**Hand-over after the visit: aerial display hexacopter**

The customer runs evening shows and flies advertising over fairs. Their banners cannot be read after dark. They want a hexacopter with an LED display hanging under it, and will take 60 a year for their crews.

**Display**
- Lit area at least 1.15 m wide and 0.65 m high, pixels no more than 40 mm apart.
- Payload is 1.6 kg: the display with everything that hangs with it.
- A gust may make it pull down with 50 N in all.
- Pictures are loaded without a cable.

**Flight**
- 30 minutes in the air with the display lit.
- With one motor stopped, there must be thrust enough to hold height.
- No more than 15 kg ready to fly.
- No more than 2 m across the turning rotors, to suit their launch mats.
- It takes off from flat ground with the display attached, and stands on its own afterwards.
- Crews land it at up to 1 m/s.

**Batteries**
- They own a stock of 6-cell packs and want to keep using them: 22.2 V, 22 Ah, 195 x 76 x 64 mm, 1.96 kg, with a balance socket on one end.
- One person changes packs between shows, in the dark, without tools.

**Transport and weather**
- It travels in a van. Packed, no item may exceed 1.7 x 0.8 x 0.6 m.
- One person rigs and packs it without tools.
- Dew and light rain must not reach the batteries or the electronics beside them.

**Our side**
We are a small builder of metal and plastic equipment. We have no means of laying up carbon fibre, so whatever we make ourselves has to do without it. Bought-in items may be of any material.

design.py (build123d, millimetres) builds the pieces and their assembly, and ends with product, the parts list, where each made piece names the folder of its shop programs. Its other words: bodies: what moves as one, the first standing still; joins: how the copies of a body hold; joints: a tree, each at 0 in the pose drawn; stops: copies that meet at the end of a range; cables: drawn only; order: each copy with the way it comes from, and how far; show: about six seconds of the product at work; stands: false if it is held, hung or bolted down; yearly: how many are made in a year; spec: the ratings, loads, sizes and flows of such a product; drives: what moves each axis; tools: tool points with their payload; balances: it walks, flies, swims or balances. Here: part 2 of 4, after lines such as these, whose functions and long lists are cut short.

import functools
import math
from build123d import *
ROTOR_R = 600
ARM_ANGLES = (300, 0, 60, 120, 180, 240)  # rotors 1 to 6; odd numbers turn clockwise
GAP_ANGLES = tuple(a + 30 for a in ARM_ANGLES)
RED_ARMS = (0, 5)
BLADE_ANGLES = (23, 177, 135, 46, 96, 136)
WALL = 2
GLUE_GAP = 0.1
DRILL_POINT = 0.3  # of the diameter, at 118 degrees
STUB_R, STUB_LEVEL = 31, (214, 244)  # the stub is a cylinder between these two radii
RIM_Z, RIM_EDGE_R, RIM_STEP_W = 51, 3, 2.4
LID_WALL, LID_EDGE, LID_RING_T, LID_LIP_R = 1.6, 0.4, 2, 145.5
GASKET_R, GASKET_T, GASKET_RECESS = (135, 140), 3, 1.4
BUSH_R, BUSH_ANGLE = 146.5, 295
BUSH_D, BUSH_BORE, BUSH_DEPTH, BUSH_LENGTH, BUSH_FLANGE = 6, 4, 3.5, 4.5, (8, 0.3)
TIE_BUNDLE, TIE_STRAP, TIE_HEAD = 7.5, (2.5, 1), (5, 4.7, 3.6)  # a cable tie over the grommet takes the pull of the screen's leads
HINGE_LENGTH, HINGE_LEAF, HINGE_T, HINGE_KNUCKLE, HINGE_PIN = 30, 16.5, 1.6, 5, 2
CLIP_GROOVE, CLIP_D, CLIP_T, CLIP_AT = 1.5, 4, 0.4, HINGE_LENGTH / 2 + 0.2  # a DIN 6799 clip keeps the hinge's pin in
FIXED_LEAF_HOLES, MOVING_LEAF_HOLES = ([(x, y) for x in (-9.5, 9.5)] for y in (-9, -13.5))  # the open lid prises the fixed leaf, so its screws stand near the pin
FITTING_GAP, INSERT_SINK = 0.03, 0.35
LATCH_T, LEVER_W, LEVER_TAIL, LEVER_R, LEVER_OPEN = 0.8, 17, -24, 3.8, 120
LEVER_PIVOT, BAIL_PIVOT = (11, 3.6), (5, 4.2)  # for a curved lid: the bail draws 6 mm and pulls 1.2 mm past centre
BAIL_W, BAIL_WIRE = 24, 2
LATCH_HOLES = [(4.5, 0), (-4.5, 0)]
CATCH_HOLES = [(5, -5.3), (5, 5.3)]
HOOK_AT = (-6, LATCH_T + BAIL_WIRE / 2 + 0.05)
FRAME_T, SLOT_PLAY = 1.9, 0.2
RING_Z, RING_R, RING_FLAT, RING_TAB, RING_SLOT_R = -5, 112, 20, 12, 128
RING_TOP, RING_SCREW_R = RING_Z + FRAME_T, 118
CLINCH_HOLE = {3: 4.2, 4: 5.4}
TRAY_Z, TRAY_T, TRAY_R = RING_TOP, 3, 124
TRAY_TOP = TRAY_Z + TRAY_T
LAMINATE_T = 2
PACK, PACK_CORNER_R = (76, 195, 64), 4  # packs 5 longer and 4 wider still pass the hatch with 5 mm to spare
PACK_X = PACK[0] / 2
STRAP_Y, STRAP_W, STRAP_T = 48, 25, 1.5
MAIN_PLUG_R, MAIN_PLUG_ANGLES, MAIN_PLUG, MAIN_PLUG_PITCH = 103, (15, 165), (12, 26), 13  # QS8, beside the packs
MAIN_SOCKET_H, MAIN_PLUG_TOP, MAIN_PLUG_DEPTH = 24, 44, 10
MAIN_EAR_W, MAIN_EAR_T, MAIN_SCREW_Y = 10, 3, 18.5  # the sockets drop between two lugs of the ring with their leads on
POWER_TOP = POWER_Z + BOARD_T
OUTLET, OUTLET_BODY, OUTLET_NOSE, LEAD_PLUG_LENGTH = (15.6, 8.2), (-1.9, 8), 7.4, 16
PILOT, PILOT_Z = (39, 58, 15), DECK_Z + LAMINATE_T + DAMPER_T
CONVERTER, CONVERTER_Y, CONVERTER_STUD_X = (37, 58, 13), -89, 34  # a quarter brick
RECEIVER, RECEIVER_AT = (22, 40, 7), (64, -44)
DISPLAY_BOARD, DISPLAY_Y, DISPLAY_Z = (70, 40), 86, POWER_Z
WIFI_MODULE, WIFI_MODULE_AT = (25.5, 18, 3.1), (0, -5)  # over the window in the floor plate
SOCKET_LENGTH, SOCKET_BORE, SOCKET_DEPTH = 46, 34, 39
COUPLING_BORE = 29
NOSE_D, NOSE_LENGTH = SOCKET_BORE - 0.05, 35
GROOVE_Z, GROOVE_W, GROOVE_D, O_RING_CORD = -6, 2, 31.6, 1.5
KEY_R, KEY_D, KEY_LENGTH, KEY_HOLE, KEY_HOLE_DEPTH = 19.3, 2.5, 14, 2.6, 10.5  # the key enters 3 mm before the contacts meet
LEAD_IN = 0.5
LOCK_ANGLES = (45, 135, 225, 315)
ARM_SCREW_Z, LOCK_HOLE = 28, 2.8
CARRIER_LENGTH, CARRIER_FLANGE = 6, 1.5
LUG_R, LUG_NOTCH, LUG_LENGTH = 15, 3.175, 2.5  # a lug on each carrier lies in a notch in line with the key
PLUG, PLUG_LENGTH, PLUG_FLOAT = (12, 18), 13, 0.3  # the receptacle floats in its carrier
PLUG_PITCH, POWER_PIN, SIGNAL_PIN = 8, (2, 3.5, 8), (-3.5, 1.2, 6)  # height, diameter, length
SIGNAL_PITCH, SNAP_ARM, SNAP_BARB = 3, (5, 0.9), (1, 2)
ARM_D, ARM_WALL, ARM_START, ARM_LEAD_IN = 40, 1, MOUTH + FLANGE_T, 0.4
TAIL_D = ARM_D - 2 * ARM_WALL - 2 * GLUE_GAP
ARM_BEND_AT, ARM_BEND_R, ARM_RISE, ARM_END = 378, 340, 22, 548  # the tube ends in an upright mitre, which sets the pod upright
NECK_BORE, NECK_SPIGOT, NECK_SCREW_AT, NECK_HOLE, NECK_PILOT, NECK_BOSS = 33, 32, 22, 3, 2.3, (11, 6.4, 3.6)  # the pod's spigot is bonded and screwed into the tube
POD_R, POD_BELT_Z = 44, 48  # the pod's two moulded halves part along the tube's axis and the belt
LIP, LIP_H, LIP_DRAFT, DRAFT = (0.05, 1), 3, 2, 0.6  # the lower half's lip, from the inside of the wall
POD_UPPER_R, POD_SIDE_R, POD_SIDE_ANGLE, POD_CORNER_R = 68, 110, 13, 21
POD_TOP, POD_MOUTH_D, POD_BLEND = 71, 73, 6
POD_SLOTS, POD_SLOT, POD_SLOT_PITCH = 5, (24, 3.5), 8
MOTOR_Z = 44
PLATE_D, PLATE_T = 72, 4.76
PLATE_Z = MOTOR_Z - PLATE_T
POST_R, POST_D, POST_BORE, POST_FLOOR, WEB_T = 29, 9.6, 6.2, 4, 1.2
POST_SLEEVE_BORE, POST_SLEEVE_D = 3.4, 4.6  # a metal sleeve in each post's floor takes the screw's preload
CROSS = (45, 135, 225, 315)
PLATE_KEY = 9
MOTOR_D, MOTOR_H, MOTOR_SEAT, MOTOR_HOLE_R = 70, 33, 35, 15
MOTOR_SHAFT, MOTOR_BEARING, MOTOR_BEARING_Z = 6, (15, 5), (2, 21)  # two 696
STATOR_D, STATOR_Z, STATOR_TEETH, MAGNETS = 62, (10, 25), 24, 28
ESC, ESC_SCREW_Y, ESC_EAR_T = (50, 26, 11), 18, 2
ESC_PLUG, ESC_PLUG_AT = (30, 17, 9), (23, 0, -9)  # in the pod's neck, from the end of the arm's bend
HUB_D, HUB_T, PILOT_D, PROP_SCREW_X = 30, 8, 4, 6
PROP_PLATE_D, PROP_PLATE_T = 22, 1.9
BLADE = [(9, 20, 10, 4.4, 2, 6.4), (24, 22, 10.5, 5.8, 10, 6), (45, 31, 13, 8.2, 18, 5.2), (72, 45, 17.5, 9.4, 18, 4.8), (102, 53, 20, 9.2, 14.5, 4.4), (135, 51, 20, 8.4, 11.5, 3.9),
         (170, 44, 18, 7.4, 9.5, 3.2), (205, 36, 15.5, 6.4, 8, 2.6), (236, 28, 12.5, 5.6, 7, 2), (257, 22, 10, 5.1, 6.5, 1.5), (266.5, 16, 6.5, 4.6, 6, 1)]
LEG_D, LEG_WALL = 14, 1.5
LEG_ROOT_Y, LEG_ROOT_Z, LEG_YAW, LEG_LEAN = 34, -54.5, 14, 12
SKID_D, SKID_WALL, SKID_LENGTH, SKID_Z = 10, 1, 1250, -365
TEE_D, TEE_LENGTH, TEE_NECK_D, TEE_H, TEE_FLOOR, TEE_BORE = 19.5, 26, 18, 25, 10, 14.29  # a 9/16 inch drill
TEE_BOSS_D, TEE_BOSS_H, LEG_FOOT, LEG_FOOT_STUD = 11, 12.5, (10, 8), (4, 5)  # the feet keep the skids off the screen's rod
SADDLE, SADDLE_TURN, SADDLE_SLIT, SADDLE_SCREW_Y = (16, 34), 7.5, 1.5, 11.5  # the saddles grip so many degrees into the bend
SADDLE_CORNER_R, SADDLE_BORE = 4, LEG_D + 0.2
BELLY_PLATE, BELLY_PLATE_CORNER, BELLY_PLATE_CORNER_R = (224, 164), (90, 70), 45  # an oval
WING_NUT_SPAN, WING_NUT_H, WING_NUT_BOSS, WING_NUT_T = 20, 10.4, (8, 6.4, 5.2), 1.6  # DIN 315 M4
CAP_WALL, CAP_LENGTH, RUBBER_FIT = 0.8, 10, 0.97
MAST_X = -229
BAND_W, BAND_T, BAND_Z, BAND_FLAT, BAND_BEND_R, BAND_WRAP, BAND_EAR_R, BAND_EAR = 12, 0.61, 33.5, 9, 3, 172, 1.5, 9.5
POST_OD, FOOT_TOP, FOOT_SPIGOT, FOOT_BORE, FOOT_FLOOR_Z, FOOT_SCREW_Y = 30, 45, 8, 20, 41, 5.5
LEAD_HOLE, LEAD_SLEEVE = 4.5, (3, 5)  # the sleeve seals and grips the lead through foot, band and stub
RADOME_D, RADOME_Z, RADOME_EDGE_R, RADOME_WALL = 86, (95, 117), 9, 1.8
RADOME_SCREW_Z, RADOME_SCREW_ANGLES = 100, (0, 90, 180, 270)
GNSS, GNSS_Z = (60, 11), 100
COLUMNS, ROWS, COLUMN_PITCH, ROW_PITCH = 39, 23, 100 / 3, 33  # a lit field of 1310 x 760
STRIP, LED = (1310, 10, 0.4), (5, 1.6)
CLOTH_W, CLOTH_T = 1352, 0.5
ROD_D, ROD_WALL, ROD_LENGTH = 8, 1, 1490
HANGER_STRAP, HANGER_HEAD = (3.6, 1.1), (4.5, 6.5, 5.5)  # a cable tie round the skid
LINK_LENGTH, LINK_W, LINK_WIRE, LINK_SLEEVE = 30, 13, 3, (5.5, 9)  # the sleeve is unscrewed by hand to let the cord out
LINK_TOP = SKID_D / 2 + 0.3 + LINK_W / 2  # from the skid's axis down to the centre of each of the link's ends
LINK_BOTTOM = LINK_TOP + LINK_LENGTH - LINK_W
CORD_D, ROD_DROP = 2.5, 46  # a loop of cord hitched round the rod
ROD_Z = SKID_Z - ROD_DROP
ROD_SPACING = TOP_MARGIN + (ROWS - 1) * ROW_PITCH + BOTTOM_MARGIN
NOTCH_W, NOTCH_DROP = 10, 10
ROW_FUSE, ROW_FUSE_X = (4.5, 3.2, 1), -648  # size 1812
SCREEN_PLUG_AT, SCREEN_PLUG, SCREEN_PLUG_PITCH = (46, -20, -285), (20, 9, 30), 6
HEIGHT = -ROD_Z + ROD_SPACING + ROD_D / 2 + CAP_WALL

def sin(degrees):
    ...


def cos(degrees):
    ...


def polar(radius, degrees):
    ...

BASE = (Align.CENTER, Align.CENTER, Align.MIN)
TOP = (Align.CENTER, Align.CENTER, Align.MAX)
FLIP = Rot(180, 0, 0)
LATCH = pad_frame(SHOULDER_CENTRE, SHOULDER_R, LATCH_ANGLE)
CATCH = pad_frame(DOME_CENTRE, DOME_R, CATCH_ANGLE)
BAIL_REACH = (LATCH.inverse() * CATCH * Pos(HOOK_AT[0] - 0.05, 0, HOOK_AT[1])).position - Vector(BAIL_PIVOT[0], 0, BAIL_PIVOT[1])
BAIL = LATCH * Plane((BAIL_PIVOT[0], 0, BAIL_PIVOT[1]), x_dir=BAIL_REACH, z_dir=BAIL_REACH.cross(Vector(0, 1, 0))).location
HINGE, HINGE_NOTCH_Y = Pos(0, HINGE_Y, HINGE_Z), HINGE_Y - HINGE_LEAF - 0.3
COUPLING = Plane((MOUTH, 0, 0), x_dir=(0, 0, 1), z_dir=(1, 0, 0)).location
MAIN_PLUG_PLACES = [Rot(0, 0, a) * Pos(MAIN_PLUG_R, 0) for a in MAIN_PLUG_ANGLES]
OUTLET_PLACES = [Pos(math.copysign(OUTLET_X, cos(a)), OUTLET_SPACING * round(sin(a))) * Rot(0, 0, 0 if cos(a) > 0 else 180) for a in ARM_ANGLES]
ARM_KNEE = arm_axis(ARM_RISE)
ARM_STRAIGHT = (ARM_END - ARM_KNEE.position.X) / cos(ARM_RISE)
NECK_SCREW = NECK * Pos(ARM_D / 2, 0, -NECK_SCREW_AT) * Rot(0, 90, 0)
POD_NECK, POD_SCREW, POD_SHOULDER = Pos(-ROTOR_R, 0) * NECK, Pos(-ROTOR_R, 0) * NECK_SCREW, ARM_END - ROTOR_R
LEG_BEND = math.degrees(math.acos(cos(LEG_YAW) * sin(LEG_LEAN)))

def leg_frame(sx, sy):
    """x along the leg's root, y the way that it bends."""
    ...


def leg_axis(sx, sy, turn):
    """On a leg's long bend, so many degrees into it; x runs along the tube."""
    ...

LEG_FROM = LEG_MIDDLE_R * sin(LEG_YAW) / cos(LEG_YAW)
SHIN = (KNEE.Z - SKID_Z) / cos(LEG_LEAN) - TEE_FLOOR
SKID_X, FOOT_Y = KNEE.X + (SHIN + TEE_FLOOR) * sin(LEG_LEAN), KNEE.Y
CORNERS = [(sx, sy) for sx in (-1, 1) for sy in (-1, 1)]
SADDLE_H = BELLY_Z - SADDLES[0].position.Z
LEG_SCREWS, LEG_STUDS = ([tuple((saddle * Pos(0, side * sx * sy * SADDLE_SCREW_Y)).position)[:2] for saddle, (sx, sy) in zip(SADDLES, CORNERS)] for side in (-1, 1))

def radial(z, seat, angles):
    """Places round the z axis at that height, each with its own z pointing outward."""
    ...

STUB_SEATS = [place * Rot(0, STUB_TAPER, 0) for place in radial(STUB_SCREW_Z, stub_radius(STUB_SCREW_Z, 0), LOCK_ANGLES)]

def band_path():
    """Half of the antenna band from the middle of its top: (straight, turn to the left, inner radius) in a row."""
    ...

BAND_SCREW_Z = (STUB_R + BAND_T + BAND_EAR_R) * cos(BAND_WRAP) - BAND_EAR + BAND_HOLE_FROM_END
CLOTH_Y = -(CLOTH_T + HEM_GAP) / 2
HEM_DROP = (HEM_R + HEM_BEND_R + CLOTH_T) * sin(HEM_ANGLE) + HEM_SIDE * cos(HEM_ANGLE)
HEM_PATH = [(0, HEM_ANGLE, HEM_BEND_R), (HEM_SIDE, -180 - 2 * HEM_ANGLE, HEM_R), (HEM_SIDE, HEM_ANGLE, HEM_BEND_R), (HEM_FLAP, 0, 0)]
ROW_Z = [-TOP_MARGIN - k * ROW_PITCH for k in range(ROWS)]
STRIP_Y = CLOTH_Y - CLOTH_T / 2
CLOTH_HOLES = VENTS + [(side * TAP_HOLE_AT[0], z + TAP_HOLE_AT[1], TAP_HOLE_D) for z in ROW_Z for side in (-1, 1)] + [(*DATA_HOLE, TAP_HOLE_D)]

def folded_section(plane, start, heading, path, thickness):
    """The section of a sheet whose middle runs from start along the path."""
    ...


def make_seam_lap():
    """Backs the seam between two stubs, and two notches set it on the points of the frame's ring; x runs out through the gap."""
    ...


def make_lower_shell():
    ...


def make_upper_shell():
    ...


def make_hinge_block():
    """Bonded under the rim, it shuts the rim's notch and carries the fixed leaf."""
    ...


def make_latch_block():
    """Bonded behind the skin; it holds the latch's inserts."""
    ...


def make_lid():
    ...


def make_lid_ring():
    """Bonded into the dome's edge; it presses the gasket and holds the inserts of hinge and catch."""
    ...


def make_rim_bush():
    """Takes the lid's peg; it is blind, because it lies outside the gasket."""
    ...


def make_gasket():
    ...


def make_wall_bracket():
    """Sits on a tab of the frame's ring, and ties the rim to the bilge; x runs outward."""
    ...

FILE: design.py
def make_plug_carrier():
    """Its flange lies on z = 0; the window takes either half of the arm plug."""
    with BuildPart() as part:
        Cylinder(SOCKET_BORE / 2 - 0.4, CARRIER_FLANGE, align=BASE)
        Cylinder(COUPLING_BORE / 2 - GLUE_GAP, CARRIER_LENGTH, align=TOP)
        chamfer(part.edges().group_by(Axis.Z)[0], LEAD_IN)
        with BuildSketch():  # lug
            SlotCenterPoint((LUG_R - 1, 0), (LUG_R, 0), LUG_NOTCH - 2 * GLUE_GAP)
        extrude(amount=-LUG_LENGTH)
        with BuildSketch():
            RectangleRounded(PLUG[0] + 2 * GLUE_GAP, PLUG[1] + 2 * GLUE_GAP, 2)
        extrude(amount=CARRIER_LENGTH, both=True, mode=Mode.SUBTRACT)
        with BuildSketch(Plane.XY.offset(CARRIER_FLANGE - 1)):
            RectangleRounded(PLUG[0] + 2.4, PLUG[1] + 2.4, 3)
        extrude(amount=1, mode=Mode.SUBTRACT)
    return part.part


def make_arm():
    with BuildPart() as part:
        with BuildLine(Plane.XZ) as path:
            level = Line((ARM_START, 0), (ARM_BEND_AT, 0))
            bend = JernArc(level @ 1, (1, 0), ARM_BEND_R, ARM_RISE)
            PolarLine(bend @ 1, ARM_STRAIGHT + ARM_D / 2, ARM_RISE)
        with BuildSketch(Plane((ARM_START, 0, 0), x_dir=(0, 0, -1), z_dir=(1, 0, 0))):
            Circle(ARM_D / 2)
            Circle(ARM_D / 2 - ARM_WALL, mode=Mode.SUBTRACT)
        sweep(path=path.wire())
        split(bisect_by=Plane.YZ.offset(ARM_END), keep=Keep.BOTTOM)
        chamfer(part.faces().sort_by(Axis.X)[0].outer_wire().edges(), ARM_LEAD_IN)
        with Locations(*[COUPLING * place for place in radial(ARM_SCREW_Z, ARM_D / 2, LOCK_ANGLES)]):
            Cylinder(LOCK_HOLE / 2, 4 * ARM_WALL, mode=Mode.SUBTRACT)
        with Locations(NECK_SCREW):
            Cylinder(NECK_HOLE / 2, 4 * ARM_WALL, mode=Mode.SUBTRACT)
    return part.part


def pod_form(inset):
    with BuildPart() as part:
        with BuildSketch(Plane.XZ):
            with BuildLine():
                upper = JernArc((POD_R - inset, POD_BELT_Z), (0, 1), POD_UPPER_R - inset, 28)
                side = JernArc(upper @ 0, (0, -1), POD_SIDE_R - inset, -POD_SIDE_ANGLE)
                corner = JernArc(side @ 1, side % 1, POD_CORNER_R - inset, POD_SIDE_ANGLE - 90)
                Polyline(upper @ 1, (0, (upper @ 1).Y), (0, (corner @ 1).Y), corner @ 1)
            make_face()
        revolve(axis=Axis.Z)
    return part.part


def pod_room():
    """The space inside the pod, less the posts and webs that carry the motor plate."""
    form, outward = pod_form(WALL), (Align.MIN, Align.CENTER)
    with BuildPart() as part:
        add(form)
        split(bisect_by=Plane.XY.offset(POD_TOP - WALL), keep=Keep.BOTTOM)
        with BuildSketch(Plane.XY.offset(PLATE_Z)):  # webs
            with PolarLocations(POST_R, len(CROSS), CROSS[0]):
                Rectangle(20, WEB_T, align=outward)
        extrude(amount=-PLATE_Z, taper=-DRAFT, mode=Mode.SUBTRACT)
        with PolarLocations(POST_R, len(CROSS), CROSS[0]):
            Cone(POST_D / 2 + PLATE_Z * sin(DRAFT), POST_D / 2, PLATE_Z, align=BASE, mode=Mode.SUBTRACT)
        with BuildSketch(Plane.XY.offset(PLATE_Z)):  # pilots
            with PolarLocations(PLATE_D / 2 + 0.2, len(CROSS), CROSS[0]):
                Rectangle(10, WEB_T, align=outward)
        extrude(amount=3, mode=Mode.SUBTRACT)
        with BuildSketch(Plane.XY.offset(PLATE_Z + 3)):  # key
            with Locations((0, PLATE_D / 2 - 2.5)):
                with GridLocations(PLATE_KEY - WEB_T - 0.5, 0, 2, 1):
                    Rectangle(WEB_T, 12, align=(Align.CENTER, Align.MIN))
        extrude(amount=-PLATE_Z, taper=-DRAFT, mode=Mode.SUBTRACT)
    return part.part


def neck_bar(diameter, length):
    """Along the neck's axis, from so far inside the arm's tube into the pod's room."""
    with BuildPart() as part:
        with Locations(POD_NECK * Pos(0, 0, -length)):
            Cylinder(diameter / 2, length + POD_R / 2, align=BASE)
    return part.part


@functools.cache
def whole_pod():
    """Both halves without their lap, about the rotor's axis; the neck carries on the arm's tube."""
    form, room, (foot, crest, height) = pod_form(0), pod_room(), NECK_BOSS
    neck, spigot, bore = neck_bar(ARM_D, NECK_SPIGOT), neck_bar(TAIL_D, NECK_SPIGOT), neck_bar(NECK_BORE, NECK_SPIGOT)
    with BuildPart() as part:
        add(form, rotation=(0, 0, 90))
        add(neck)
        fillet(part.edges().filter_by(GeomType.BSPLINE), POD_BLEND)
        split(bisect_by=Plane.YZ.offset(POD_SHOULDER))
        add(spigot)
        split(bisect_by=Plane.XY.offset(POD_TOP), keep=Keep.BOTTOM)
        add(bore, mode=Mode.SUBTRACT)
        add(room, mode=Mode.SUBTRACT)
        with Locations(POD_SCREW * Pos(0, 0, -3 * ARM_WALL)):
            Cone(crest / 2, foot / 2, height, align=TOP)
        with Locations((0, 0, POD_TOP)):
            Cylinder(POD_MOUTH_D / 2, 4 * WALL, mode=Mode.SUBTRACT)
        with PolarLocations(POST_R, len(CROSS), CROSS[0]):  # screws from below
            Cone(POST_BORE / 2 + (PLATE_Z - POST_FLOOR) * sin(DRAFT), POST_BORE / 2, PLATE_Z - POST_FLOOR, align=BASE, mode=Mode.SUBTRACT)
            Cylinder(POST_SLEEVE_D / 2, PLATE_Z + 1, align=BASE, mode=Mode.SUBTRACT)
        with BuildSketch():  # air inlets and drains
            with GridLocations(POD_SLOT_PITCH, 0, POD_SLOTS, 1):
                SlotOverall(*POD_SLOT, rotation=90)
        extrude(amount=PLATE_Z / 3, mode=Mode.SUBTRACT)
    return part.part


def below_parting(lift=0):
    """All that lies under the face where the pod's halves meet."""
    slope, far = sin(ARM_RISE) / cos(ARM_RISE), 3 * POD_R
    belt = POD_SHOULDER + (POD_BELT_Z - POD_NECK.position.Z) / slope
    with BuildPart() as part:
        with BuildSketch(Plane.XZ):
            Polygon((belt, POD_BELT_Z + lift), (-far, POD_BELT_Z + lift - (far + belt) * slope), (-far, -POD_R), (far, -POD_R), (far, POD_BELT_Z + lift), align=None)
        extrude(amount=far, both=True)
    return part.part


def pod_lap(inner, outer, height):
    """A low wall on the parting face, round the pod and along its neck, between two distances from the inside of the wall."""
    under, over, reach = below_parting(), below_parting(height), 2 * LIP_H
    with BuildPart() as part:
        for grown, lean, mode in ((outer, reach * sin(LIP_DRAFT), Mode.ADD), (inner, -reach * sin(LIP_DRAFT), Mode.SUBTRACT)):
            ring, side = POD_R - WALL + grown, NECK_BORE / 2 + grown
            with Locations((0, 0, POD_BELT_Z)):
                Cone(ring + lean, ring - lean, 2 * reach, mode=mode)
            with BuildSketch(Plane(POD_NECK).offset(POD_R / 2)):
                Polygon((reach, -side - lean), (reach, side + lean), (-reach, side - lean), (-reach, lean - side), align=None)
            extrude(amount=-POD_R / 2 - NECK_SPIGOT - reach, mode=mode)
        add(over, mode=Mode.INTERSECT)
        add(under, mode=Mode.SUBTRACT)
    return part.part


def lower_pod_moulding():
    whole, under, lap = whole_pod(), below_parting(), pod_lap(*LIP, LIP_H)
    lip = split(lap, Plane.YZ.offset(POD_SHOULDER - NECK_SPIGOT * cos(ARM_RISE) + 1))
    with BuildPart() as part:
        add(whole)
        add(under, mode=Mode.INTERSECT)
        add(lip)
    return part.part


def make_lower_pod():
    moulding = lower_pod_moulding()
    with BuildPart() as part:
        add(moulding)
        with Locations(POD_SCREW):
            Cylinder(NECK_PILOT / 2, ARM_D / 4, align=TOP, mode=Mode.SUBTRACT)
    return part.part


def make_upper_pod():
    whole, under, rebate = whole_pod(), below_parting(), pod_lap(-WALL, LIP[1] + GLUE_GAP, LIP_H + 2 * GLUE_GAP)
    with BuildPart() as part:
        add(whole)
        add(under, mode=Mode.SUBTRACT)
        add(rebate, mode=Mode.SUBTRACT)
    return part.part


def make_motor_plate():
    with BuildPart() as part:
        with BuildSketch():
            Circle(PLATE_D / 2)
            Circle(6, mode=Mode.SUBTRACT)
            with PolarLocations(PLATE_D / 2, 2):  # ways for the leads and the cooling air
                RectangleRounded(32, 22, 6, mode=Mode.SUBTRACT)
            with Locations((0, PLATE_D / 2)):
                RectangleRounded(PLATE_KEY, 7, 0.6, mode=Mode.SUBTRACT)
            with Locations((0, -26), (0, 26)):
                SlotOverall(20, 5, mode=Mode.SUBTRACT)
        extrude(amount=PLATE_T)
        with Locations(*[polar(POST_R, a) for a in CROSS], (0, -ESC_SCREW_Y), (0, ESC_SCREW_Y)):
            Hole(1.5)  # M3
        with Locations(*[Pos(polar(MOTOR_HOLE_R, a)) * FLIP for a in CROSS]):  # four M3 on a 30 mm circle
            CounterSinkHole(1.7, 3.36, counter_sink_angle=90)
    return part.part


def make_propeller_plate():
    with BuildPart() as part:
        with BuildSketch():
            Circle(PROP_PLATE_D / 2)
            Circle(PILOT_D / 2 + 0.15, mode=Mode.SUBTRACT)
            with PolarLocations(PROP_SCREW_X, 2):
                Circle(1.65, mode=Mode.SUBTRACT)
        extrude(amount=PROP_PLATE_T)
    return part.part


# ================================================================ landing gear and hangers
def make_leg():
    """The two rear legs as one hoop; the front one is the same, turned round."""
    with BuildPart() as part:
        with BuildLine() as path:
            left, right = (Line((leg_frame(sx, 1) * Pos(LEG_FROM, 0)).position, leg_axis(sx, 1, 0).position) for sx in (-1, 1))
            TangentArc(left @ 0, right @ 0, tangent=-(left % 0))
            for sx, root in ((-1, left), (1, right)):
                bend = TangentArc(root @ 1, leg_axis(sx, 1, LEG_BEND).position, tangent=root % 1)
                shin = Line(bend @ 1, bend @ 1 + (bend % 1) * SHIN)
        with BuildSketch(Plane(shin @ 1, x_dir=(0, 1, 0), z_dir=shin % 1)):
            Circle(LEG_D / 2)
            Circle(LEG_D / 2 - LEG_WALL, mode=Mode.SUBTRACT)
        sweep(path=path.wire())
    return part.part


def make_leg_saddle():
    """A slit clamp about the leg's axis, which falls toward +x."""
    with BuildPart() as part:
        with BuildSketch():
            RectangleRounded(*SADDLE, SADDLE_CORNER_R)
            with GridLocations(0, 2 * SADDLE_SCREW_Y, 1, 2):
                Circle(2.25, mode=Mode.SUBTRACT)
        extrude(amount=SADDLE_H, both=True)
        Box(2 * SADDLE[0], SADDLE[1], SADDLE_SLIT, align=(Align.CENTER, Align.MAX, Align.CENTER), mode=Mode.SUBTRACT)
        Cylinder(SADDLE_BORE / 2, 2 * SADDLE[0], rotation=(0, 90 + SADDLE_TURN, 0), mode=Mode.SUBTRACT)
    return part.part


def make_belly_plate():
    (length, width), (x, y) = BELLY_PLATE, BELLY_PLATE_CORNER
    with BuildPart() as part:
        with BuildSketch() as sketch:
            with BuildLine():
                for side in (-1, 1):
                    ThreePointArc((-x, side * y), (0, side * width / 2), (x, side * y))
                    ThreePointArc((side * x, -y), (side * length / 2, 0), (side * x, y))
            make_face()
            fillet(sketch.vertices(), BELLY_PLATE_CORNER_R)
            with Locations(*LEG_SCREWS, *LEG_STUDS):
                Circle(2.25, mode=Mode.SUBTRACT)
        extrude(amount=LAMINATE_T)
    return part.part


def tee_casting():
    with BuildPart() as part:
        Cylinder(TEE_D / 2, TEE_LENGTH, rotation=(90, 0, -90))
        fillet(part.edges().filter_by(GeomType.CIRCLE), 0.8)
        Cylinder(TEE_NECK_D / 2, TEE_H, align=BASE)
        fillet(part.edges().group_by(Axis.Z)[-1], 0.6)
        Cylinder(TEE_BOSS_D / 2, TEE_BOSS_H, align=TOP)
        fillet([e for e in part.edges().filter_by(GeomType.BSPLINE) if e.bounding_box().max.Z < -TEE_D / 4], 1)
    return part.part


def make_skid_tee():
    casting = tee_casting()
    with BuildPart() as part:
        add(casting)
        Cylinder(TEE_BORE / 2, TEE_LENGTH, rotation=(90, 0, 0), mode=Mode.SUBTRACT)
        with Locations((0, 0, TEE_FLOOR)):
            Cylinder(TEE_BORE / 2, TEE_H, align=BASE, mode=Mode.SUBTRACT)
            Cone(0, TEE_BORE / 2, DRILL_POINT * TEE_BORE, align=TOP, mode=Mode.SUBTRACT)
        Cylinder(LEG_FOOT_STUD[0] / 2, TEE_BOSS_H, align=TOP, mode=Mode.SUBTRACT)  # M4
    return part.part


def tube(diameter, wall, length):
    with BuildPart() as part:
        with BuildSketch():
            Circle(diameter / 2)
            Circle(diameter / 2 - wall, mode=Mode.SUBTRACT)
        extrude(amount=length / 2, both=True)
    return part.part


def make_skid():
    return tube(SKID_D, SKID_WALL, SKID_LENGTH)


def make_screen_rod():
    return tube(ROD_D, ROD_WALL, ROD_LENGTH)


def make_hanger_tie():
    """Round the skid, which runs along y, and through the top of the link."""
    (width, strap), inside = HANGER_STRAP, (LINK_W - 2 * LINK_WIRE) / 2
    under = LINK_TOP - math.sqrt(inside**2 - (width / 2) ** 2) + 0.08  # the link swings loosely
    with BuildPart() as part:
        for grown, mode in ((strap, Mode.ADD), (0, Mode.SUBTRACT)):
            with BuildSketch(Plane.XZ):
                Polygon(polar(SKID_D / 2 + grown, -45), polar(SKID_D / 2 + grown, -135), (-LINK_WIRE / 2 - grown / 2, -under - grown), (LINK_WIRE / 2 + grown / 2, -under - grown), align=None)
                Circle(SKID_D / 2 + grown)
            extrude(amount=width / 2, both=True, mode=mode)
        with Locations((0, 0, SKID_D / 2 + strap / 2)):
            Box(HANGER_HEAD[2], HANGER_HEAD[1], HANGER_HEAD[0], align=BASE)
    return part.part


def make_hanger_link():
    with BuildPart() as part:
        with BuildSketch(Plane.YZ, mode=Mode.PRIVATE) as path:
            SlotOverall(LINK_LENGTH - LINK_WIRE, LINK_W - LINK_WIRE, rotation=90)
        with BuildSketch():
            with Locations((0, (LINK_W - LINK_WIRE) / 2)):
                Circle(LINK_WIRE / 2)
        sweep(path=path.sketch.wire())
        with Locations((0, (LINK_W - LINK_WIRE) / 2)):
            Cylinder(LINK_SLEEVE[0] / 2, LINK_SLEEVE[1])
    return part.part


def make_hanger_loop():
    """About the top rod, which runs along x: two turns round it, and a bight through the link."""
    turn, bight, top = (ROD_D + CORD_D) / 2, (LINK_WIRE + CORD_D) / 2 + 0.08, ROD_DROP - LINK_BOTTOM - (LINK_W - LINK_WIRE) / 2
    with BuildPart() as part:
        with BuildLine(Plane.XZ) as path:
            rise = Line((-bight, turn), (-bight, top))
            over = JernArc(rise @ 1, (0, 0, 1), bight, -180)
            Line(over @ 1, (bight, turn))
        with BuildSketch(Plane.XY.offset(turn)):
            with Locations((-bight, 0)):
                Circle(CORD_D / 2 - 0.03)
        sweep(path=path.wire())
        with GridLocations(2 * bight, 0, 2, 1):
            Torus(turn, CORD_D / 2, rotation=(0, 90, 0))
    return part.part


# ================================================================ antenna, about its own upright axis
def make_antenna_band():
    half = folded_section(Plane.YZ, (0, BAND_Z + BAND_T / 2), 0, band_path(), BAND_T)
    with BuildPart() as part:
        extrude(half, amount=BAND_W / 2, both=True)
        mirror(about=Plane.XZ)
        with Locations((0, 0, BAND_Z)):
            Cylinder(LEAD_HOLE / 2, 4, mode=Mode.SUBTRACT)
            with Locations((0, -FOOT_SCREW_Y), (0, FOOT_SCREW_Y)):
                Cylinder(1.4, 4, mode=Mode.SUBTRACT)
        with Locations((0, 0, BAND_SCREW_Z)):
            Cylinder(2.25, 20, rotation=(90, 0, 0), mode=Mode.SUBTRACT)
    return part.part


def make_antenna_foot():
    out, spigot, top = POST_OD / 2, POST_OD / 2 - WALL - GLUE_GAP, FOOT_TOP + FOOT_SPIGOT
    with BuildPart() as part:
        with BuildSketch(Plane.XZ):
            Polygon((LEAD_HOLE / 2, STUB_R), (out, STUB_R), (out, FOOT_TOP), (spigot, FOOT_TOP), (spigot, top - LEAD_IN), (spigot - LEAD_IN, top),
                    (FOOT_BORE / 2, top), (FOOT_BORE / 2, FOOT_FLOOR_Z), (LEAD_HOLE / 2, FOOT_FLOOR_Z), align=None)
        revolve(axis=Axis.Z)
        with Locations((0, 0, BAND_Z + BAND_T)):
            Box(BAND_W + 0.4, 2 * POST_OD, 10, align=TOP, mode=Mode.SUBTRACT)
        with Locations((0, -FOOT_SCREW_Y), (0, FOOT_SCREW_Y)):
            Hole(1.25)  # M2.5
    return part.part


def make_antenna_mast():
    out, dish, low = POST_OD / 2, RADOME_D / 2 - RADOME_WALL - 0.2, RADOME_Z[0]
    with BuildPart() as part:
        with BuildSketch(Plane.XZ):
            Polygon((out - WALL + LEAD_IN, FOOT_TOP), (out, FOOT_TOP), (out, low), (dish - 1.5, low), (dish, low + 1.5), (dish, low + 8.5), (dish - LEAD_IN, low + 9), (dish - WALL, low + 9), (dish - WALL, low + WALL),
                    (out + 4, low + WALL), (out + 4, GNSS_Z), (out - WALL, GNSS_Z), (out - WALL, FOOT_TOP + LEAD_IN), align=None)
        revolve(axis=Axis.Z)
        with Locations(*radial(RADOME_SCREW_Z, dish - 1, RADOME_SCREW_ANGLES)):
            Box(7, 6, 6.5, align=TOP)
        with Locations(*radial(RADOME_SCREW_Z, dish + 1, RADOME_SCREW_ANGLES)):
            Cylinder(0.85, 7.5, align=TOP, mode=Mode.SUBTRACT)
    return part.part


def make_antenna_cap():
    out, (low, high) = RADOME_D / 2, RADOME_Z
    with BuildPart() as part:
        with Locations((0, 0, low + 1)):
            Cylinder(out, high - low - 1, align=BASE)
        fillet(part.edges().group_by(Axis.Z)[-1], RADOME_EDGE_R)
        offset(amount=-RADOME_WALL, openings=part.faces().sort_by(Axis.Z)[0])
        chamfer(part.edges().group_by(Axis.Z)[0].sort_by(SortBy.RADIUS)[-1], 0.8)
        with Locations(*radial(RADOME_SCREW_Z, out + 0.5, RADOME_SCREW_ANGLES)):
            Cylinder(2.3, 1, align=TOP, mode=Mode.SUBTRACT)
            Cylinder(1.2, 4, align=TOP, mode=Mode.SUBTRACT)
    return part.part


# ================================================================ screen, about the top rod
def make_screen_cloth():
    section = folded_section(Plane.YZ, (CLOTH_Y, -HEM_DROP), 90, HEM_PATH, CLOTH_T)
    front = Plane((0, STRIP_Y, 0), x_dir=(1, 0, 0), z_dir=(0, -1, 0))
    outline = Wire.make_rect(CLOTH_W, ROD_SPACING - 2 * HEM_DROP).moved(Pos(0, -ROD_SPACING / 2))
    panel = front * Face(outline, [Wire.make_circle(d / 2).moved(Pos(x, z)) for x, z, d in CLOTH_HOLES])
    with BuildPart() as part:
        extrude(section, amount=CLOTH_W / 2, both=True)
        mirror(about=Plane.XY.offset(-ROD_SPACING / 2))
        with Locations((-SKID_X, 0, -NOTCH_DROP), (SKID_X, 0, -NOTCH_DROP)):
            Box(NOTCH_W, 2 * ROD_D, 2 * NOTCH_DROP, align=BASE, mode=Mode.SUBTRACT)
        extrude(panel, amount=CLOTH_T, dir=(0, 1, 0))
    return part.part


# ================================================================ bought units
def make_led_strip():
    with BuildPart() as part:
        Box(*STRIP, align=BASE)
    return part.part


def make_led_row():
    """The 5050 packages of one strip."""
    with BuildPart() as part:
        with Locations((0, 0, STRIP[2])):
            with GridLocations(COLUMN_PITCH, 0, COLUMNS, 1):
                Box(LED[0], LED[0], LED[1], align=BASE)
    return part.part


def make_row_fuse():
    with BuildPart() as part:
        Box(*ROW_FUSE, align=BASE)
    return part.part

def make_motor_base():
    with BuildPart() as part:
        Cylinder(30, 6, align=BASE)
        with PolarLocations(21, 3, 90, 270):
            Cylinder(6, 6, align=BASE, mode=Mode.SUBTRACT)
        Cylinder(10, MOTOR_BEARING_Z[1] + MOTOR_BEARING[1], align=BASE)
        Hole(MOTOR_BEARING[0] / 2 - 1)
        Cylinder(MOTOR_BEARING[0] / 2, MOTOR_BEARING_Z[0] + MOTOR_BEARING[1], align=BASE, mode=Mode.SUBTRACT)
        with Locations((0, 0, MOTOR_BEARING_Z[1])):
            Cylinder(MOTOR_BEARING[0] / 2, MOTOR_BEARING[1], align=BASE, mode=Mode.SUBTRACT)
        with PolarLocations(MOTOR_HOLE_R, len(CROSS), CROSS[0]):
            Cylinder(1.5, 6, align=BASE, mode=Mode.SUBTRACT)
    return part.part


def make_motor_stator():
    low, high = STATOR_Z
    with BuildPart() as part:
        with BuildSketch(Plane.XY.offset(low)):
            Circle(STATOR_D / 2)
            with PolarLocations(21, STATOR_TEETH, 180 / STATOR_TEETH):
                Rectangle(12, 1.2, align=(Align.MIN, Align.CENTER), mode=Mode.SUBTRACT)
            Circle(10, mode=Mode.SUBTRACT)
        extrude(amount=high - low)
        with Locations((0, 0, (low + high) / 2)):
            with PolarLocations(25.2, STATOR_TEETH):  # coils
                Box(8, 4.2, high - low + 5)
    return part.part


def make_motor_bell():
    out, seat = MOTOR_D / 2, MOTOR_BEARING_Z[1] + MOTOR_BEARING[1]
    with BuildPart() as part:
        with BuildSketch(Plane.XZ):
            Polygon((0, 0.6), (4.3, 0.6), (4.3, MOTOR_BEARING_Z[0] - 0.05), (MOTOR_SHAFT / 2 - 0.02, MOTOR_BEARING_Z[0] - 0.05), (MOTOR_SHAFT / 2 - 0.02, seat), (4.3, seat), (4.3, seat + 1.5), (11, seat + 1.5),
                    (11, MOTOR_H - 1.4), (out - 1.5, MOTOR_H - 1.4), (out - 1.5, 7), (out, 7), (out, MOTOR_H - 0.6), (out - 0.6, MOTOR_H), (12, MOTOR_H), (12, MOTOR_SEAT),
                    (PILOT_D / 2, MOTOR_SEAT), (PILOT_D / 2, MOTOR_SEAT + 11), (PILOT_D / 2 - 0.4, MOTOR_SEAT + 11.4), (0, MOTOR_SEAT + 11.4), align=None)
        revolve(axis=Axis.Z)
        with Locations((0, 0, STATOR_Z[0])):
            with PolarLocations(STATOR_D / 2 + 0.5, MAGNETS):
                Box(2.3, 5.4, STATOR_Z[1] - STATOR_Z[0], align=(Align.MIN, Align.CENTER, Align.MIN))
        with Locations((0, 0, MOTOR_H - 4.6), (0, 0, MOTOR_H - 2.4)):  # two rows of air slots
            with PolarLocations(out, 8):
                Box(10, 20, 1, mode=Mode.SUBTRACT)
        with Locations((0, 0, MOTOR_SEAT)):
            with PolarLocations(PROP_SCREW_X, 2):
                Cylinder(1.5, 5.5, align=TOP, mode=Mode.SUBTRACT)
    return part.part


def make_motor_bearing():
    with BuildPart() as part:
        Cylinder(MOTOR_BEARING[0] / 2, MOTOR_BEARING[1], align=BASE)
        Hole(MOTOR_SHAFT / 2)
    return part.part


def blade_section(radius, chord, ahead, height, pitch, thickness):
    """A cambered aerofoil across x; near the hub it is an oval."""
    cambered = min(1, radius / 70) ** 2
    points = []
    for k in range(16):
        t = 360 * k / 16
        u = (1 - cos(t)) / 2
        v = cambered * 0.16 * chord * u * (1 - u) + thickness / 2 * sin(t) * (1 + 0.55 * cambered * cos(t))
        points.append((radius, ahead - u * chord * cos(pitch) - v * sin(pitch), height - u * chord * sin(pitch) + v * cos(pitch)))
    return Wire([Edge.make_spline(points, periodic=True, parameters=list(range(17)))])


@functools.cache
def make_propeller_ccw():
    """Anticlockwise from above; a 4 mm pilot and two M3 screws 12 mm apart."""
    blade = Solid.make_loft([blade_section(*row) for row in BLADE])
    with BuildPart() as part:
        Cylinder(HUB_D / 2, HUB_T, align=BASE)
        fillet(part.edges().filter_by(GeomType.CIRCLE), 1.5)
        with PolarLocations(0, 2):
            add(blade)
        Hole(PILOT_D / 2 + 0.02)
        with PolarLocations(PROP_SCREW_X, 2):
            Hole(1.6)
    return part.part


def make_propeller_cw():
    other = make_propeller_ccw()
    with BuildPart() as part:
        mirror(other, about=Plane.XZ)
    return part.part


def block(size, radius):
    """The case of a bought module, standing on z = 0."""
    with BuildPart() as part:
        with BuildSketch():
            RectangleRounded(size[0], size[1], radius)
        extrude(amount=size[2])
        chamfer(part.edges().group_by(Axis.Z)[-1], 0.8)
    return part.part


def eared_block(size, screw_y, ear_t):
    case = block(size, 2)
    with BuildPart() as part:
        add(case)
        with BuildSketch():
            SlotCenterToCenter(2 * screw_y, 8, rotation=90)
            with Locations((0, -screw_y), (0, screw_y)):
                Circle(1.7, mode=Mode.SUBTRACT)
        extrude(amount=ear_t)
    return part.part


def make_speed_controller():
    return eared_block(ESC, ESC_SCREW_Y, ESC_EAR_T)


def make_converter():
    return eared_block(CONVERTER, CONVERTER_STUD_X, ESC_EAR_T)


def make_flight_controller():
    return block(PILOT, 3)


def make_receiver():
    return block(RECEIVER, 2)


def make_wifi_module():
    return block(WIFI_MODULE, 2)


def make_screen_plug():
    return block(SCREEN_PLUG, 2)


def make_controller_plug():
    return block(ESC_PLUG, 2)


def make_battery():
    with BuildPart() as part:
        with BuildSketch():
            RectangleRounded(PACK[0], PACK[1], PACK_CORNER_R)
        extrude(amount=PACK[2])
        fillet(part.edges().group_by(Axis.Z)[-1] + part.edges().group_by(Axis.Z)[0], 3)
        with Locations((0, PACK[1] / 2, 0.7 * PACK[2])):  # balance socket for the charger, JST XH with 7 poles
            Box(20, 12, 5.8)
            Box(18.4, 6, 4.2, align=(Align.CENTER, Align.MIN, Align.CENTER), mode=Mode.SUBTRACT)
    return part.part


def make_strap():
    with BuildPart() as part:
        with BuildSketch(Plane.XZ):
            with Locations((0, (PACK[2] - TRAY_T) / 2)):
                RectangleRounded(2 * PACK[0] + 2 * STRAP_T, PACK[2] + TRAY_T + 2 * STRAP_T, 1.5 + STRAP_T)
                RectangleRounded(2 * PACK[0], PACK[2] + TRAY_T, 1.5, mode=Mode.SUBTRACT)
        extrude(amount=STRAP_W / 2, both=True)
    return part.part


def make_main_socket():
    """z = 0 is the top of the frame's ring."""
    with BuildPart() as part:
        with BuildSketch(Plane.XY.offset(-FRAME_T)):
            RectangleRounded(*MAIN_PLUG, 2)
        extrude(amount=FRAME_T + MAIN_SOCKET_H)
        with BuildSketch():
            SlotCenterToCenter(2 * MAIN_SCREW_Y, MAIN_EAR_W, rotation=90)
            with GridLocations(0, 2 * MAIN_SCREW_Y, 1, 2):
                Circle(1.7, mode=Mode.SUBTRACT)
        extrude(amount=MAIN_EAR_T)
        with BuildSketch(Plane.XY.offset(MAIN_SOCKET_H)):
            RectangleRounded(MAIN_PLUG[0] - 2, MAIN_PLUG[1] - 2, 1.5)
        extrude(amount=-MAIN_PLUG_DEPTH, mode=Mode.SUBTRACT)
    return part.part


def make_main_plug():
    with BuildPart() as part:
        with BuildSketch(Plane.XY.offset(MAIN_SOCKET_H)):
            RectangleRounded(MAIN_PLUG[0] - 1.96, MAIN_PLUG[1] - 1.96, 1.5)
        extrude(amount=0.5 - MAIN_PLUG_DEPTH)
        with BuildSketch(Plane.XY.offset(MAIN_SOCKET_H)):
            RectangleRounded(*MAIN_PLUG, 2)
        extrude(amount=MAIN_PLUG_TOP - MAIN_SOCKET_H)
    return part.part


def xt60_section(x, inset):
    """Two cut corners key the plug; it lies on z = 0 and points along x."""
    with BuildSketch(Plane.YZ.offset(x)) as section:
        with Locations((0, OUTLET[1] / 2)):
            Rectangle(OUTLET[0] - 2 * inset, OUTLET[1] - 2 * inset)
        chamfer(section.vertices().group_by(Axis.X)[0], 2.6 - 0.6 * inset)
    return section.sketch


def make_board_outlet():
    """About the middle of its two pads."""
    body, nose = xt60_section(OUTLET_BODY[0], 0), xt60_section(OUTLET_BODY[1], 0.98)
    with BuildPart() as part:
        extrude(body, amount=OUTLET_BODY[1] - OUTLET_BODY[0])
        extrude(nose, amount=OUTLET_NOSE)
    return part.part


def make_lead_plug():
    body, mouth = xt60_section(OUTLET_BODY[1], 0), xt60_section(OUTLET_BODY[1], 1)
    with BuildPart() as part:
        extrude(body, amount=LEAD_PLUG_LENGTH)
        extrude(mouth, amount=OUTLET_NOSE + 0.3, mode=Mode.SUBTRACT)
    return part.part


def arm_plug_body(play):
    """In the carrier's coordinates."""
    width, length = PLUG[0] - 2 * play, PLUG[1] - 2 * play
    with BuildPart() as part:
        with BuildSketch(Plane.XY.offset(CARRIER_FLANGE)):
            RectangleRounded(width, length, 2)
        extrude(amount=-PLUG_LENGTH)
        with BuildSketch(Plane.XY.offset(CARRIER_FLANGE)):
            RectangleRounded(width + 2, length + 2, 3)
        extrude(amount=-1)
    return part.part


def make_arm_plug():
    case = arm_plug_body(0)
    with BuildPart() as part:
        add(case)
        for (x, diameter, length), pitch in ((POWER_PIN, PLUG_PITCH), (SIGNAL_PIN, SIGNAL_PITCH)):
            with Locations((x, -pitch / 2, CARRIER_FLANGE), (x, pitch / 2, CARRIER_FLANGE)):
                Cylinder(diameter / 2, length, align=BASE)
            chamfer(part.edges().filter_by_position(Axis.Z, CARRIER_FLANGE + length - 0.01, CARRIER_FLANGE + length + 0.01), diameter / 4)
    return part.part


def make_arm_receptacle():
    """Two sprung arms snap behind the carrier, and the power pins draw it into line by its funnels."""
    case, side, (width, arm), (barb, ramp), seat = arm_plug_body(PLUG_FLOAT), PLUG[1] / 2 - PLUG_FLOAT, SNAP_ARM, SNAP_BARB, -CARRIER_LENGTH - GLUE_GAP
    with BuildPart() as part:
        add(case)
        with Locations((0, side, CARRIER_FLANGE - 1)):
            Box(width + 1.2, 2 * (arm + barb), PLUG_LENGTH, align=TOP, mode=Mode.SUBTRACT)
        with BuildSketch(Plane.YZ):
            Polygon((side, CARRIER_FLANGE - 1), (side - arm, CARRIER_FLANGE - 1), (side - arm, seat - ramp), (side, seat - ramp), (side + barb, seat), (side, seat), align=None)
        extrude(amount=width / 2, both=True)
        split(bisect_by=Plane.XZ, keep=Keep.BOTTOM)
        mirror(about=Plane.XZ)
        for (x, diameter, length), pitch in ((POWER_PIN, PLUG_PITCH), (SIGNAL_PIN, SIGNAL_PITCH)):
            with Locations((x, -pitch / 2, CARRIER_FLANGE), (x, pitch / 2, CARRIER_FLANGE)):
                CounterSinkHole(diameter / 2 + 0.01, diameter / 2 + 0.6, depth=length, counter_sink_angle=60)
    return part.part


def make_gnss_module():
    with BuildPart() as part:
        Cylinder(GNSS[0] / 2, 4, align=BASE)
        Box(35, 35, GNSS[1], align=BASE)
    return part.part


def hinge_leaf(side, knuckles, bore, holes):
    """Shut, about the pin; side is -1 for the lower leaf."""
    pitch, r = HINGE_LENGTH / 3, HINGE_KNUCKLE / 2
    with BuildPart() as part:
        with Locations((0, -(HINGE_LEAF + r + 0.4) / 2, side * (r - HINGE_T / 2))):
            Box(HINGE_LENGTH, HINGE_LEAF - r - 0.4, HINGE_T)
        for k in knuckles:
            with Locations((k * pitch, 0)):
                Cylinder(r, pitch - 0.1 * (k == 0), rotation=(0, 90, 0))
                with Locations((0, -r, side * (r - HINGE_T / 2))):
                    Box(pitch - 0.1 * (k == 0), 2 * r - 0.4, HINGE_T)
        with Locations(*[Pos(x, y, side * (r - HINGE_T)) * Rot(90 + 90 * side, 0, 0) for x, y in holes]):
            CounterSinkHole(1.35, 2.8, depth=HINGE_T + 0.1, counter_sink_angle=90)
        Cylinder(bore / 2, HINGE_LENGTH, rotation=(0, 90, 0), mode=Mode.SUBTRACT)
    return part.part


def make_hinge_fixed_leaf():
    return hinge_leaf(-1, (-1, 1), HINGE_PIN, FIXED_LEAF_HOLES)


def make_hinge_moving_leaf():
    return hinge_leaf(1, (0,), HINGE_PIN + 0.06, MOVING_LEAF_HOLES)


def make_hinge_pin():
    r, end = HINGE_PIN / 2, HINGE_LENGTH / 2
    groove, near, far = CLIP_GROOVE / 2, -CLIP_AT, -CLIP_AT - CLIP_T - 0.04
    return turned([(0, far - 1.2), (r - 0.3, far - 1.2), (r, far - 0.8), (r, far), (groove, far), (groove, near), (r, near), (r, end), (2 * r, end), (2 * r, end + 0.6), (r, end + 1.2), (0, end + 1.2)])


def make_latch_base():
    wide, (x, z) = LEVER_W - 2 * LATCH_T - 0.3, LEVER_PIVOT
    with BuildPart() as part:
        with BuildSketch(Plane.XZ):
            with Locations(LEVER_PIVOT):
                Circle(2.6)
                Rectangle(5.2, z, align=(Align.CENTER, Align.MAX))
        extrude(amount=wide / 2, both=True)
        Box(4 * x, wide - 2 * LATCH_T, 4 * z, mode=Mode.SUBTRACT)
        with BuildSketch():
            RectangleRounded(2 * x + 5.2, wide, 0.5)
            with Locations(*LATCH_HOLES):
                Circle(1.35, mode=Mode.SUBTRACT)
        extrude(amount=LATCH_T)
        with Locations((x, 0, z)):  # the rivet
            Cylinder(1, LEVER_W + 1, rotation=(90, 0, 0))
            with Locations((0, -LEVER_W / 2 - 0.4), (0, LEVER_W / 2 + 0.4)):
                Cylinder(1.6, 0.6, rotation=(90, 0, 0))
    return part.part


def make_latch_lever():
    top, (x, z) = LEVER_PIVOT[1] + LEVER_R, LEVER_PIVOT
    with BuildPart() as part:
        with BuildSketch(Plane.XZ) as side:
            Polygon((x + LEVER_R, top), (LEVER_TAIL + 9, top), (LEVER_TAIL, top - 4), (LEVER_TAIL, top - 6), (LEVER_TAIL + 12, -0.9), (LEVER_TAIL + 16, 1.2), (x + LEVER_R, z - LEVER_R), align=None)
            fillet(side.vertices().group_by(Axis.X)[-1], LEVER_R - 0.3)
            fillet(side.vertices().group_by(Axis.Y)[-1].sort_by(Axis.X)[0], 14)
        extrude(amount=LEVER_W / 2, both=True)
        with BuildSketch(Plane.XZ) as room:
            Polygon((x + 6, top + 1), (x, top + 1), (x, top - LATCH_T), (LEVER_TAIL + 9.2, top - LATCH_T), (LEVER_TAIL - 1, top - 4.5 - LATCH_T), (LEVER_TAIL - 1, -2), (x + 6, -2), align=None)
            fillet([v for v in room.vertices() if abs(v.X - LEVER_TAIL - 9.2) < 0.01], 13)
        extrude(amount=LEVER_W / 2 - LATCH_T, both=True, mode=Mode.SUBTRACT)
        with Locations((x, 0, z)):
            Cylinder(1.05, 2 * LEVER_W, rotation=(90, 0, 0), mode=Mode.SUBTRACT)
        with Locations((BAIL_PIVOT[0], 0, BAIL_PIVOT[1])):
            Cylinder(BAIL_WIRE / 2 + 0.05, 2 * LEVER_W, rotation=(90, 0, 0), mode=Mode.SUBTRACT)
    return part.part


def make_latch_bail():
    y, end, reach = (BAIL_W - BAIL_WIRE) / 2, LEVER_W / 2 - LATCH_T, BAIL_REACH.length
    with BuildPart() as part:
        with BuildLine() as path:
            FilletPolyline((0, -end), (0, -y - 0.6), (reach, -y + 1), (reach, y - 1), (0, y + 0.6), (0, end), radius=2.2)
        with BuildSketch(Plane.XZ.offset(end)):
            Circle(BAIL_WIRE / 2)
        sweep(path=path.wire())
    return part.part


def make_latch_catch():
    with BuildPart() as part:
        with BuildSketch() as sketch:
            Polygon((HOOK_AT[0], -7), (9, -13), (9, 13), (HOOK_AT[0], 7), align=None)
            fillet(sketch.vertices().group_by(Axis.X)[-1], 3)
            with Locations(*CATCH_HOLES):
                Circle(1.35, mode=Mode.SUBTRACT)
        extrude(amount=LATCH_T)
        with BuildSketch(Plane.XZ):
            with Locations(HOOK_AT):
                Circle(HOOK_AT[1])
                Circle(HOOK_AT[1] - LATCH_T, mode=Mode.SUBTRACT)
                Rectangle(6, 6, align=(Align.MIN, Align.CENTER), mode=Mode.SUBTRACT)
        extrude(amount=7, both=True)
    return part.part


# ================================================================ standard parts
def turned(points):
    with BuildPart() as part:
        with BuildSketch(Plane.XZ):
            Polygon(*points, align=None)
        revolve(axis=Axis.Z)
    return part.part


def with_key(blank, top, across, depth):
    with BuildPart() as part:
        add(blank)
        with BuildSketch(Plane.XY.offset(top)):
            RegularPolygon(across / 2, 6, major_radius=False)
        extrude(amount=-depth, mode=Mode.SUBTRACT)
    return part.part


def shank(d, length):
    return [(0, -length), (0.38 * d, -length), (d / 2, 0.12 * d - length)]


def button_screw(d, length):
    r, h, key = {2.5: (2.35, 1.4, 1.5), 3: (2.85, 1.65, 2), 4: (3.8, 2.2, 2.5)}[d]
    return with_key(turned([*shank(d, length), (d / 2, 0), (r, 0), (r, 0.15 * h), (0.85 * r, 0.55 * h), (0.48 * r, h), (0, h)]), h, key, 0.65 * h)


def cap_screw(d, length):
    r, key = {3: (2.75, 2.5)}[d]
    return with_key(turned([*shank(d, length), (d / 2, 0), (r, 0), (r, 0.9 * d), (0.9 * r, d), (0, d)]), d, key, 0.55 * d)


def countersunk_screw(d, length):
    r, key = 1.12 * d, {2.5: 1.5, 3: 2}[d]
    return with_key(turned([*shank(d, length), (d / 2, d / 2 - r), (r, 0), (0, 0)]), 0, key, 0.4 * d)


def tapping_screw(d):
    r, h = {2.2: (2.1, 1.8), 2.9: (2.75, 2.4)}[d]
    return turned([(0, -6.5), (0.1 * d, -6.5), (d / 2, 0.8 * d - 6.5), (d / 2, 0), (r, 0), (r, 0.57 * h), (0.66 * r, h), (0, h)])


def wing_nut():
    (seat, nose, boss), ear = WING_NUT_BOSS, 0.3 * WING_NUT_H
    with BuildPart() as part:
        with BuildSketch(Plane.XZ):
            with Locations((WING_NUT_SPAN / 2 - ear, WING_NUT_H - ear)):
                Circle(ear)
            with Locations((nose / 3, 0.6 * boss)):
                Circle(0.35 * boss)
            make_hull()
        extrude(amount=WING_NUT_T / 2, both=True)
        mirror(about=Plane.YZ)
        Cone(seat / 2, nose / 2, boss, align=BASE)
        Cylinder(2, WING_NUT_H, align=BASE, mode=Mode.SUBTRACT)
    return part.part


def stud(d, length):
    return turned([(0, 0), (d / 2, 0), (d / 2, length - 0.12 * d), (0.38 * d, length), (0, length)])


def e_clip():
    with BuildPart() as part:
        with BuildSketch():
            Circle(CLIP_D / 2)
            Circle(CLIP_GROOVE / 2, mode=Mode.SUBTRACT)
            Rectangle(CLIP_D, 0.85 * CLIP_GROOVE, align=(Align.MIN, Align.CENTER), mode=Mode.SUBTRACT)
        extrude(amount=CLIP_T)
    return part.part


def lock_nut(d):
    across, height, whole = {3: (5.5, 2.4, 4), 4: (7, 3.2, 5)}[d]
    with BuildPart() as part:
        with BuildSketch():
            RegularPolygon(across / 2, 6, major_radius=False)
        extrude(amount=height)
        Cylinder(0.47 * across, whole, align=BASE)
        Hole(d / 2)
    return part.part


def sleeve(bore, outside, low, high):
    return turned([(bore / 2, low), (outside / 2, low), (outside / 2, high), (bore / 2, high)])


def insert(d, length):
    return sleeve(d, d + 1, -length, 0)


def clinch_nut(d):
    body, height = {3: (6.3, 1.5), 4: (7.9, 2)}[d]
    return turned([(d / 2, -0.9), (CLINCH_HOLE[d] / 2, -0.9), (CLINCH_HOLE[d] / 2, 0), (body / 2, 0), (body / 2, height), (d / 2, height)])


def grommet(hole, panel):
    r = hole / 2
    return turned([(r - 2, -2), (r + 2, -2), (r + 2, 0), (r, 0), (r, panel), (r + 0.8, panel), (r + 0.8, panel + 0.6), (r - 0.5, panel + 2), (r - 2, panel + 2)])


def cable_tie():
    """Closed round the z axis, with its tail cut off; the head stands on z = 0."""
    with BuildPart() as part:
        with Locations((0, 0, TIE_HEAD[1] / 2)):
            Cylinder(TIE_BUNDLE / 2 + TIE_STRAP[1], TIE_STRAP[0])
            with Locations((TIE_BUNDLE / 2, 0)):
                Box(TIE_HEAD[2], TIE_HEAD[0], TIE_HEAD[1], align=(Align.MIN, Align.CENTER, Align.CENTER))
        Hole(TIE_BUNDLE / 2)
    return part.part


def end_cap(d):
    r, grip = d / 2, RUBBER_FIT * d / 2
    return turned([(0, 0), (grip, 0), (grip, -CAP_LENGTH), (r + CAP_WALL, -CAP_LENGTH), (r + CAP_WALL, 0.5), (r - 0.5, 1.8), (0, 1.8)])


def rubber_foot():
    (d, height), (thread, length) = LEG_FOOT, LEG_FOOT_STUD
    return turned([(0, -height), (0.25 * d, -height), (0.42 * d, 1.5 - height), (d / 2, 0), (thread / 2, 0), (thread / 2, length - 0.4), (thread / 2 - 0.4, length), (0, length)])


def o_ring(bore):
    with BuildPart() as part:
        Torus((bore + O_RING_CORD) / 2, O_RING_CORD / 2)
    return part.part


def dowel():
    r = KEY_D / 2
    return turned([(0, 0), (r - 0.25, 0), (r, 0.25), (r, KEY_LENGTH - 0.25), (r - 0.25, KEY_LENGTH), (0, KEY_LENGTH)])


# ================================================================ places
AIR = Pos(0, 0, HEIGHT)
ARMS = [AIR * Rot(0, 0, a) for a in ARM_ANGLES]
RED_PLACES, WHITE_PLACES = [ARMS[k] for k in RED_ARMS], [arm for k, arm in enumerate(ARMS) if k not in RED_ARMS]
COUPLINGS = [arm * COUPLING for arm in ARMS]
PODS, RED_PODS, WHITE_PODS = ([arm * Pos(ROTOR_R, 0) for arm in arms] for arms in (ARMS, RED_PLACES, WHITE_PLACES))
MOTORS = [pod * Pos(0, 0, MOTOR_Z) for pod in PODS]
BELLS = [AIR * Pos(*polar(ROTOR_R, a), MOTOR_Z) * Rot(0, 0, blade) for a, blade in zip(ARM_ANGLES, BLADE_ANGLES)]
HUBS = [bell * Pos(0, 0, MOTOR_SEAT) for bell in BELLS]
UNDER_PLATES = [pod * Pos(0, 0, PLATE_Z) * FLIP for pod in PODS]
POST_SEATS = [pod * Pos(*polar(POST_R, a), PLATE_Z - POST_FLOOR) for pod in PODS for a in CROSS]
STUB_CARRIERS = [place * Pos(0, 0, -SOCKET_DEPTH) for place in COUPLINGS]
ARM_CARRIERS = [place * Pos(0, 0, -NOSE_LENGTH) * FLIP for place in COUPLINGS]
STUB_SCREWS = [place * seat for place in COUPLINGS for seat in STUB_SEATS]
ARM_SCREWS = [place * seat for place in COUPLINGS for seat in radial(ARM_SCREW_Z, ARM_D / 2, LOCK_ANGLES)]
RIBS = [arm * Plane.XZ.location * Pos(0, 0, -FRAME_T / 2) for arm in ARMS]
RING = AIR * Pos(0, 0, RING_Z)
GAPS = [AIR * Rot(0, 0, a) for a in GAP_ANGLES]
DISPLAY = AIR * Pos(0, DISPLAY_Y, DISPLAY_Z) * Rot(0, 0, 180)
OUTLETS = [AIR * Pos(0, 0, POWER_TOP) * place for place in OUTLET_PLACES]
MAIN_PLUGS = [AIR * Pos(0, 0, RING_TOP) * place for place in MAIN_PLUG_PLACES]
PACKS = [AIR * Pos(side * PACK_X, 0, TRAY_TOP) for side in (-1, 1)]
NECK_SCREWS = [arm * NECK_SCREW for arm in ARMS]
ESC_PLUG_PLACE = ARM_KNEE * Pos(ESC_PLUG_AT)
HINGE_SCREWS = [AIR * HINGE * Pos(x, y) * turn * Pos(0, 0, -HINGE_KNUCKLE / 2) for turn, holes in ((Rot(0, 0, 0), FIXED_LEAF_HOLES), (FLIP, MOVING_LEAF_HOLES)) for x, y in holes]
LATCH_SCREWS = [AIR * LATCH * Pos(at) for at in LATCH_HOLES] + [AIR * CATCH * Pos(at) for at in CATCH_HOLES]
LATCH_INSERTS = [place * Pos(0, 0, -wall - INSERT_SINK) for place, wall in zip(LATCH_SCREWS, (WALL, WALL, LID_WALL, LID_WALL))]
TEES = [AIR * Pos(sx * SKID_X, sy * FOOT_Y, SKID_Z) * Rot(0, -sx * LEG_LEAN, 0) for sx, sy in CORNERS]
SKIDS = [AIR * Pos(side * SKID_X, 0, SKID_Z) for side in (-1, 1)]
MAST = AIR * Pos(MAST_X, 0)
RADOME_SCREWS = [MAST * seat for seat in radial(RADOME_SCREW_Z, RADOME_D / 2 - 0.5, RADOME_SCREW_ANGLES)]
BAND_SCREW = MAST * Pos(0, 0, BAND_SCREW_Z) * Rot(90, 0, 0)
SCREEN = AIR * Pos(0, 0, ROD_Z)
RODS = [SCREEN * Pos(0, 0, z) * Rot(0, 90, 0) for z in (0, -ROD_SPACING)]
STRIPS = [SCREEN * Pos(0, STRIP_Y, z) * Rot(90, 0, 0) for z in ROW_Z]


def copies(piece, places):
    return [place * piece for place in places]


if __name__ == "__main__":
    arm_tube, lower_pod, upper_pod = make_arm(), make_lower_pod(), make_upper_pod()
    assembly = Compound(children=[
        AIR * make_lower_shell(),  # Lower shell-1
        AIR * make_upper_shell(),  # Upper shell-1
        *copies(make_seam_lap(), GAPS),  # Seam lap
        AIR * make_lid(),  # Lid-1
        AIR * make_lid_ring(),  # Lid ring-1
        AIR * make_hinge_block(),  # Hinge block-1
        AIR * make_latch_block(),  # Latch block-1
        AIR * Pos(0, 0, RIM_Z - GASKET_RECESS) * make_gasket(),  # Gasket-1
        AIR * Pos(*polar(BUSH_R, BUSH_ANGLE), RIM_Z + GLUE_GAP + BUSH_FLANGE[1]) * make_rim_bush(),  # Rim bush-1
        AIR * HINGE * make_hinge_fixed_leaf(),  # Hinge fixed leaf-1
        AIR * HINGE * make_hinge_moving_leaf(),  # Hinge moving leaf-1
        AIR * HINGE * Rot(0, 90, 0) * make_hinge_pin(),  # Hinge pin-1
        AIR * HINGE * Pos(-CLIP_AT - CLIP_T - 0.02, 0) * Rot(0, 90, 0) * e_clip(),  # Hinge clip-1
        *copies(insert(2.5, 3), HINGE_SCREWS),  # Hinge insert
        *copies(countersunk_screw(2.5, 5), [place * Pos(0, 0, HINGE_T) for place in HINGE_SCREWS]),  # Hinge screw
        AIR * LATCH * make_latch_base(),  # Latch base-1
        AIR * LATCH * make_latch_lever(),  # Latch lever-1
        AIR * BAIL * make_latch_bail(),  # Latch bail-1
        AIR * CATCH * make_latch_catch(),  # Latch catch-1
        *copies(insert(2.5, 4), LATCH_INSERTS),  # Latch insert
        *copies(button_screw(2.5, 6), [place * Pos(0, 0, LATCH_T) for place in LATCH_SCREWS]),  # Latch screw
        *copies(make_wall_bracket(), GAPS),  # Wall bracket
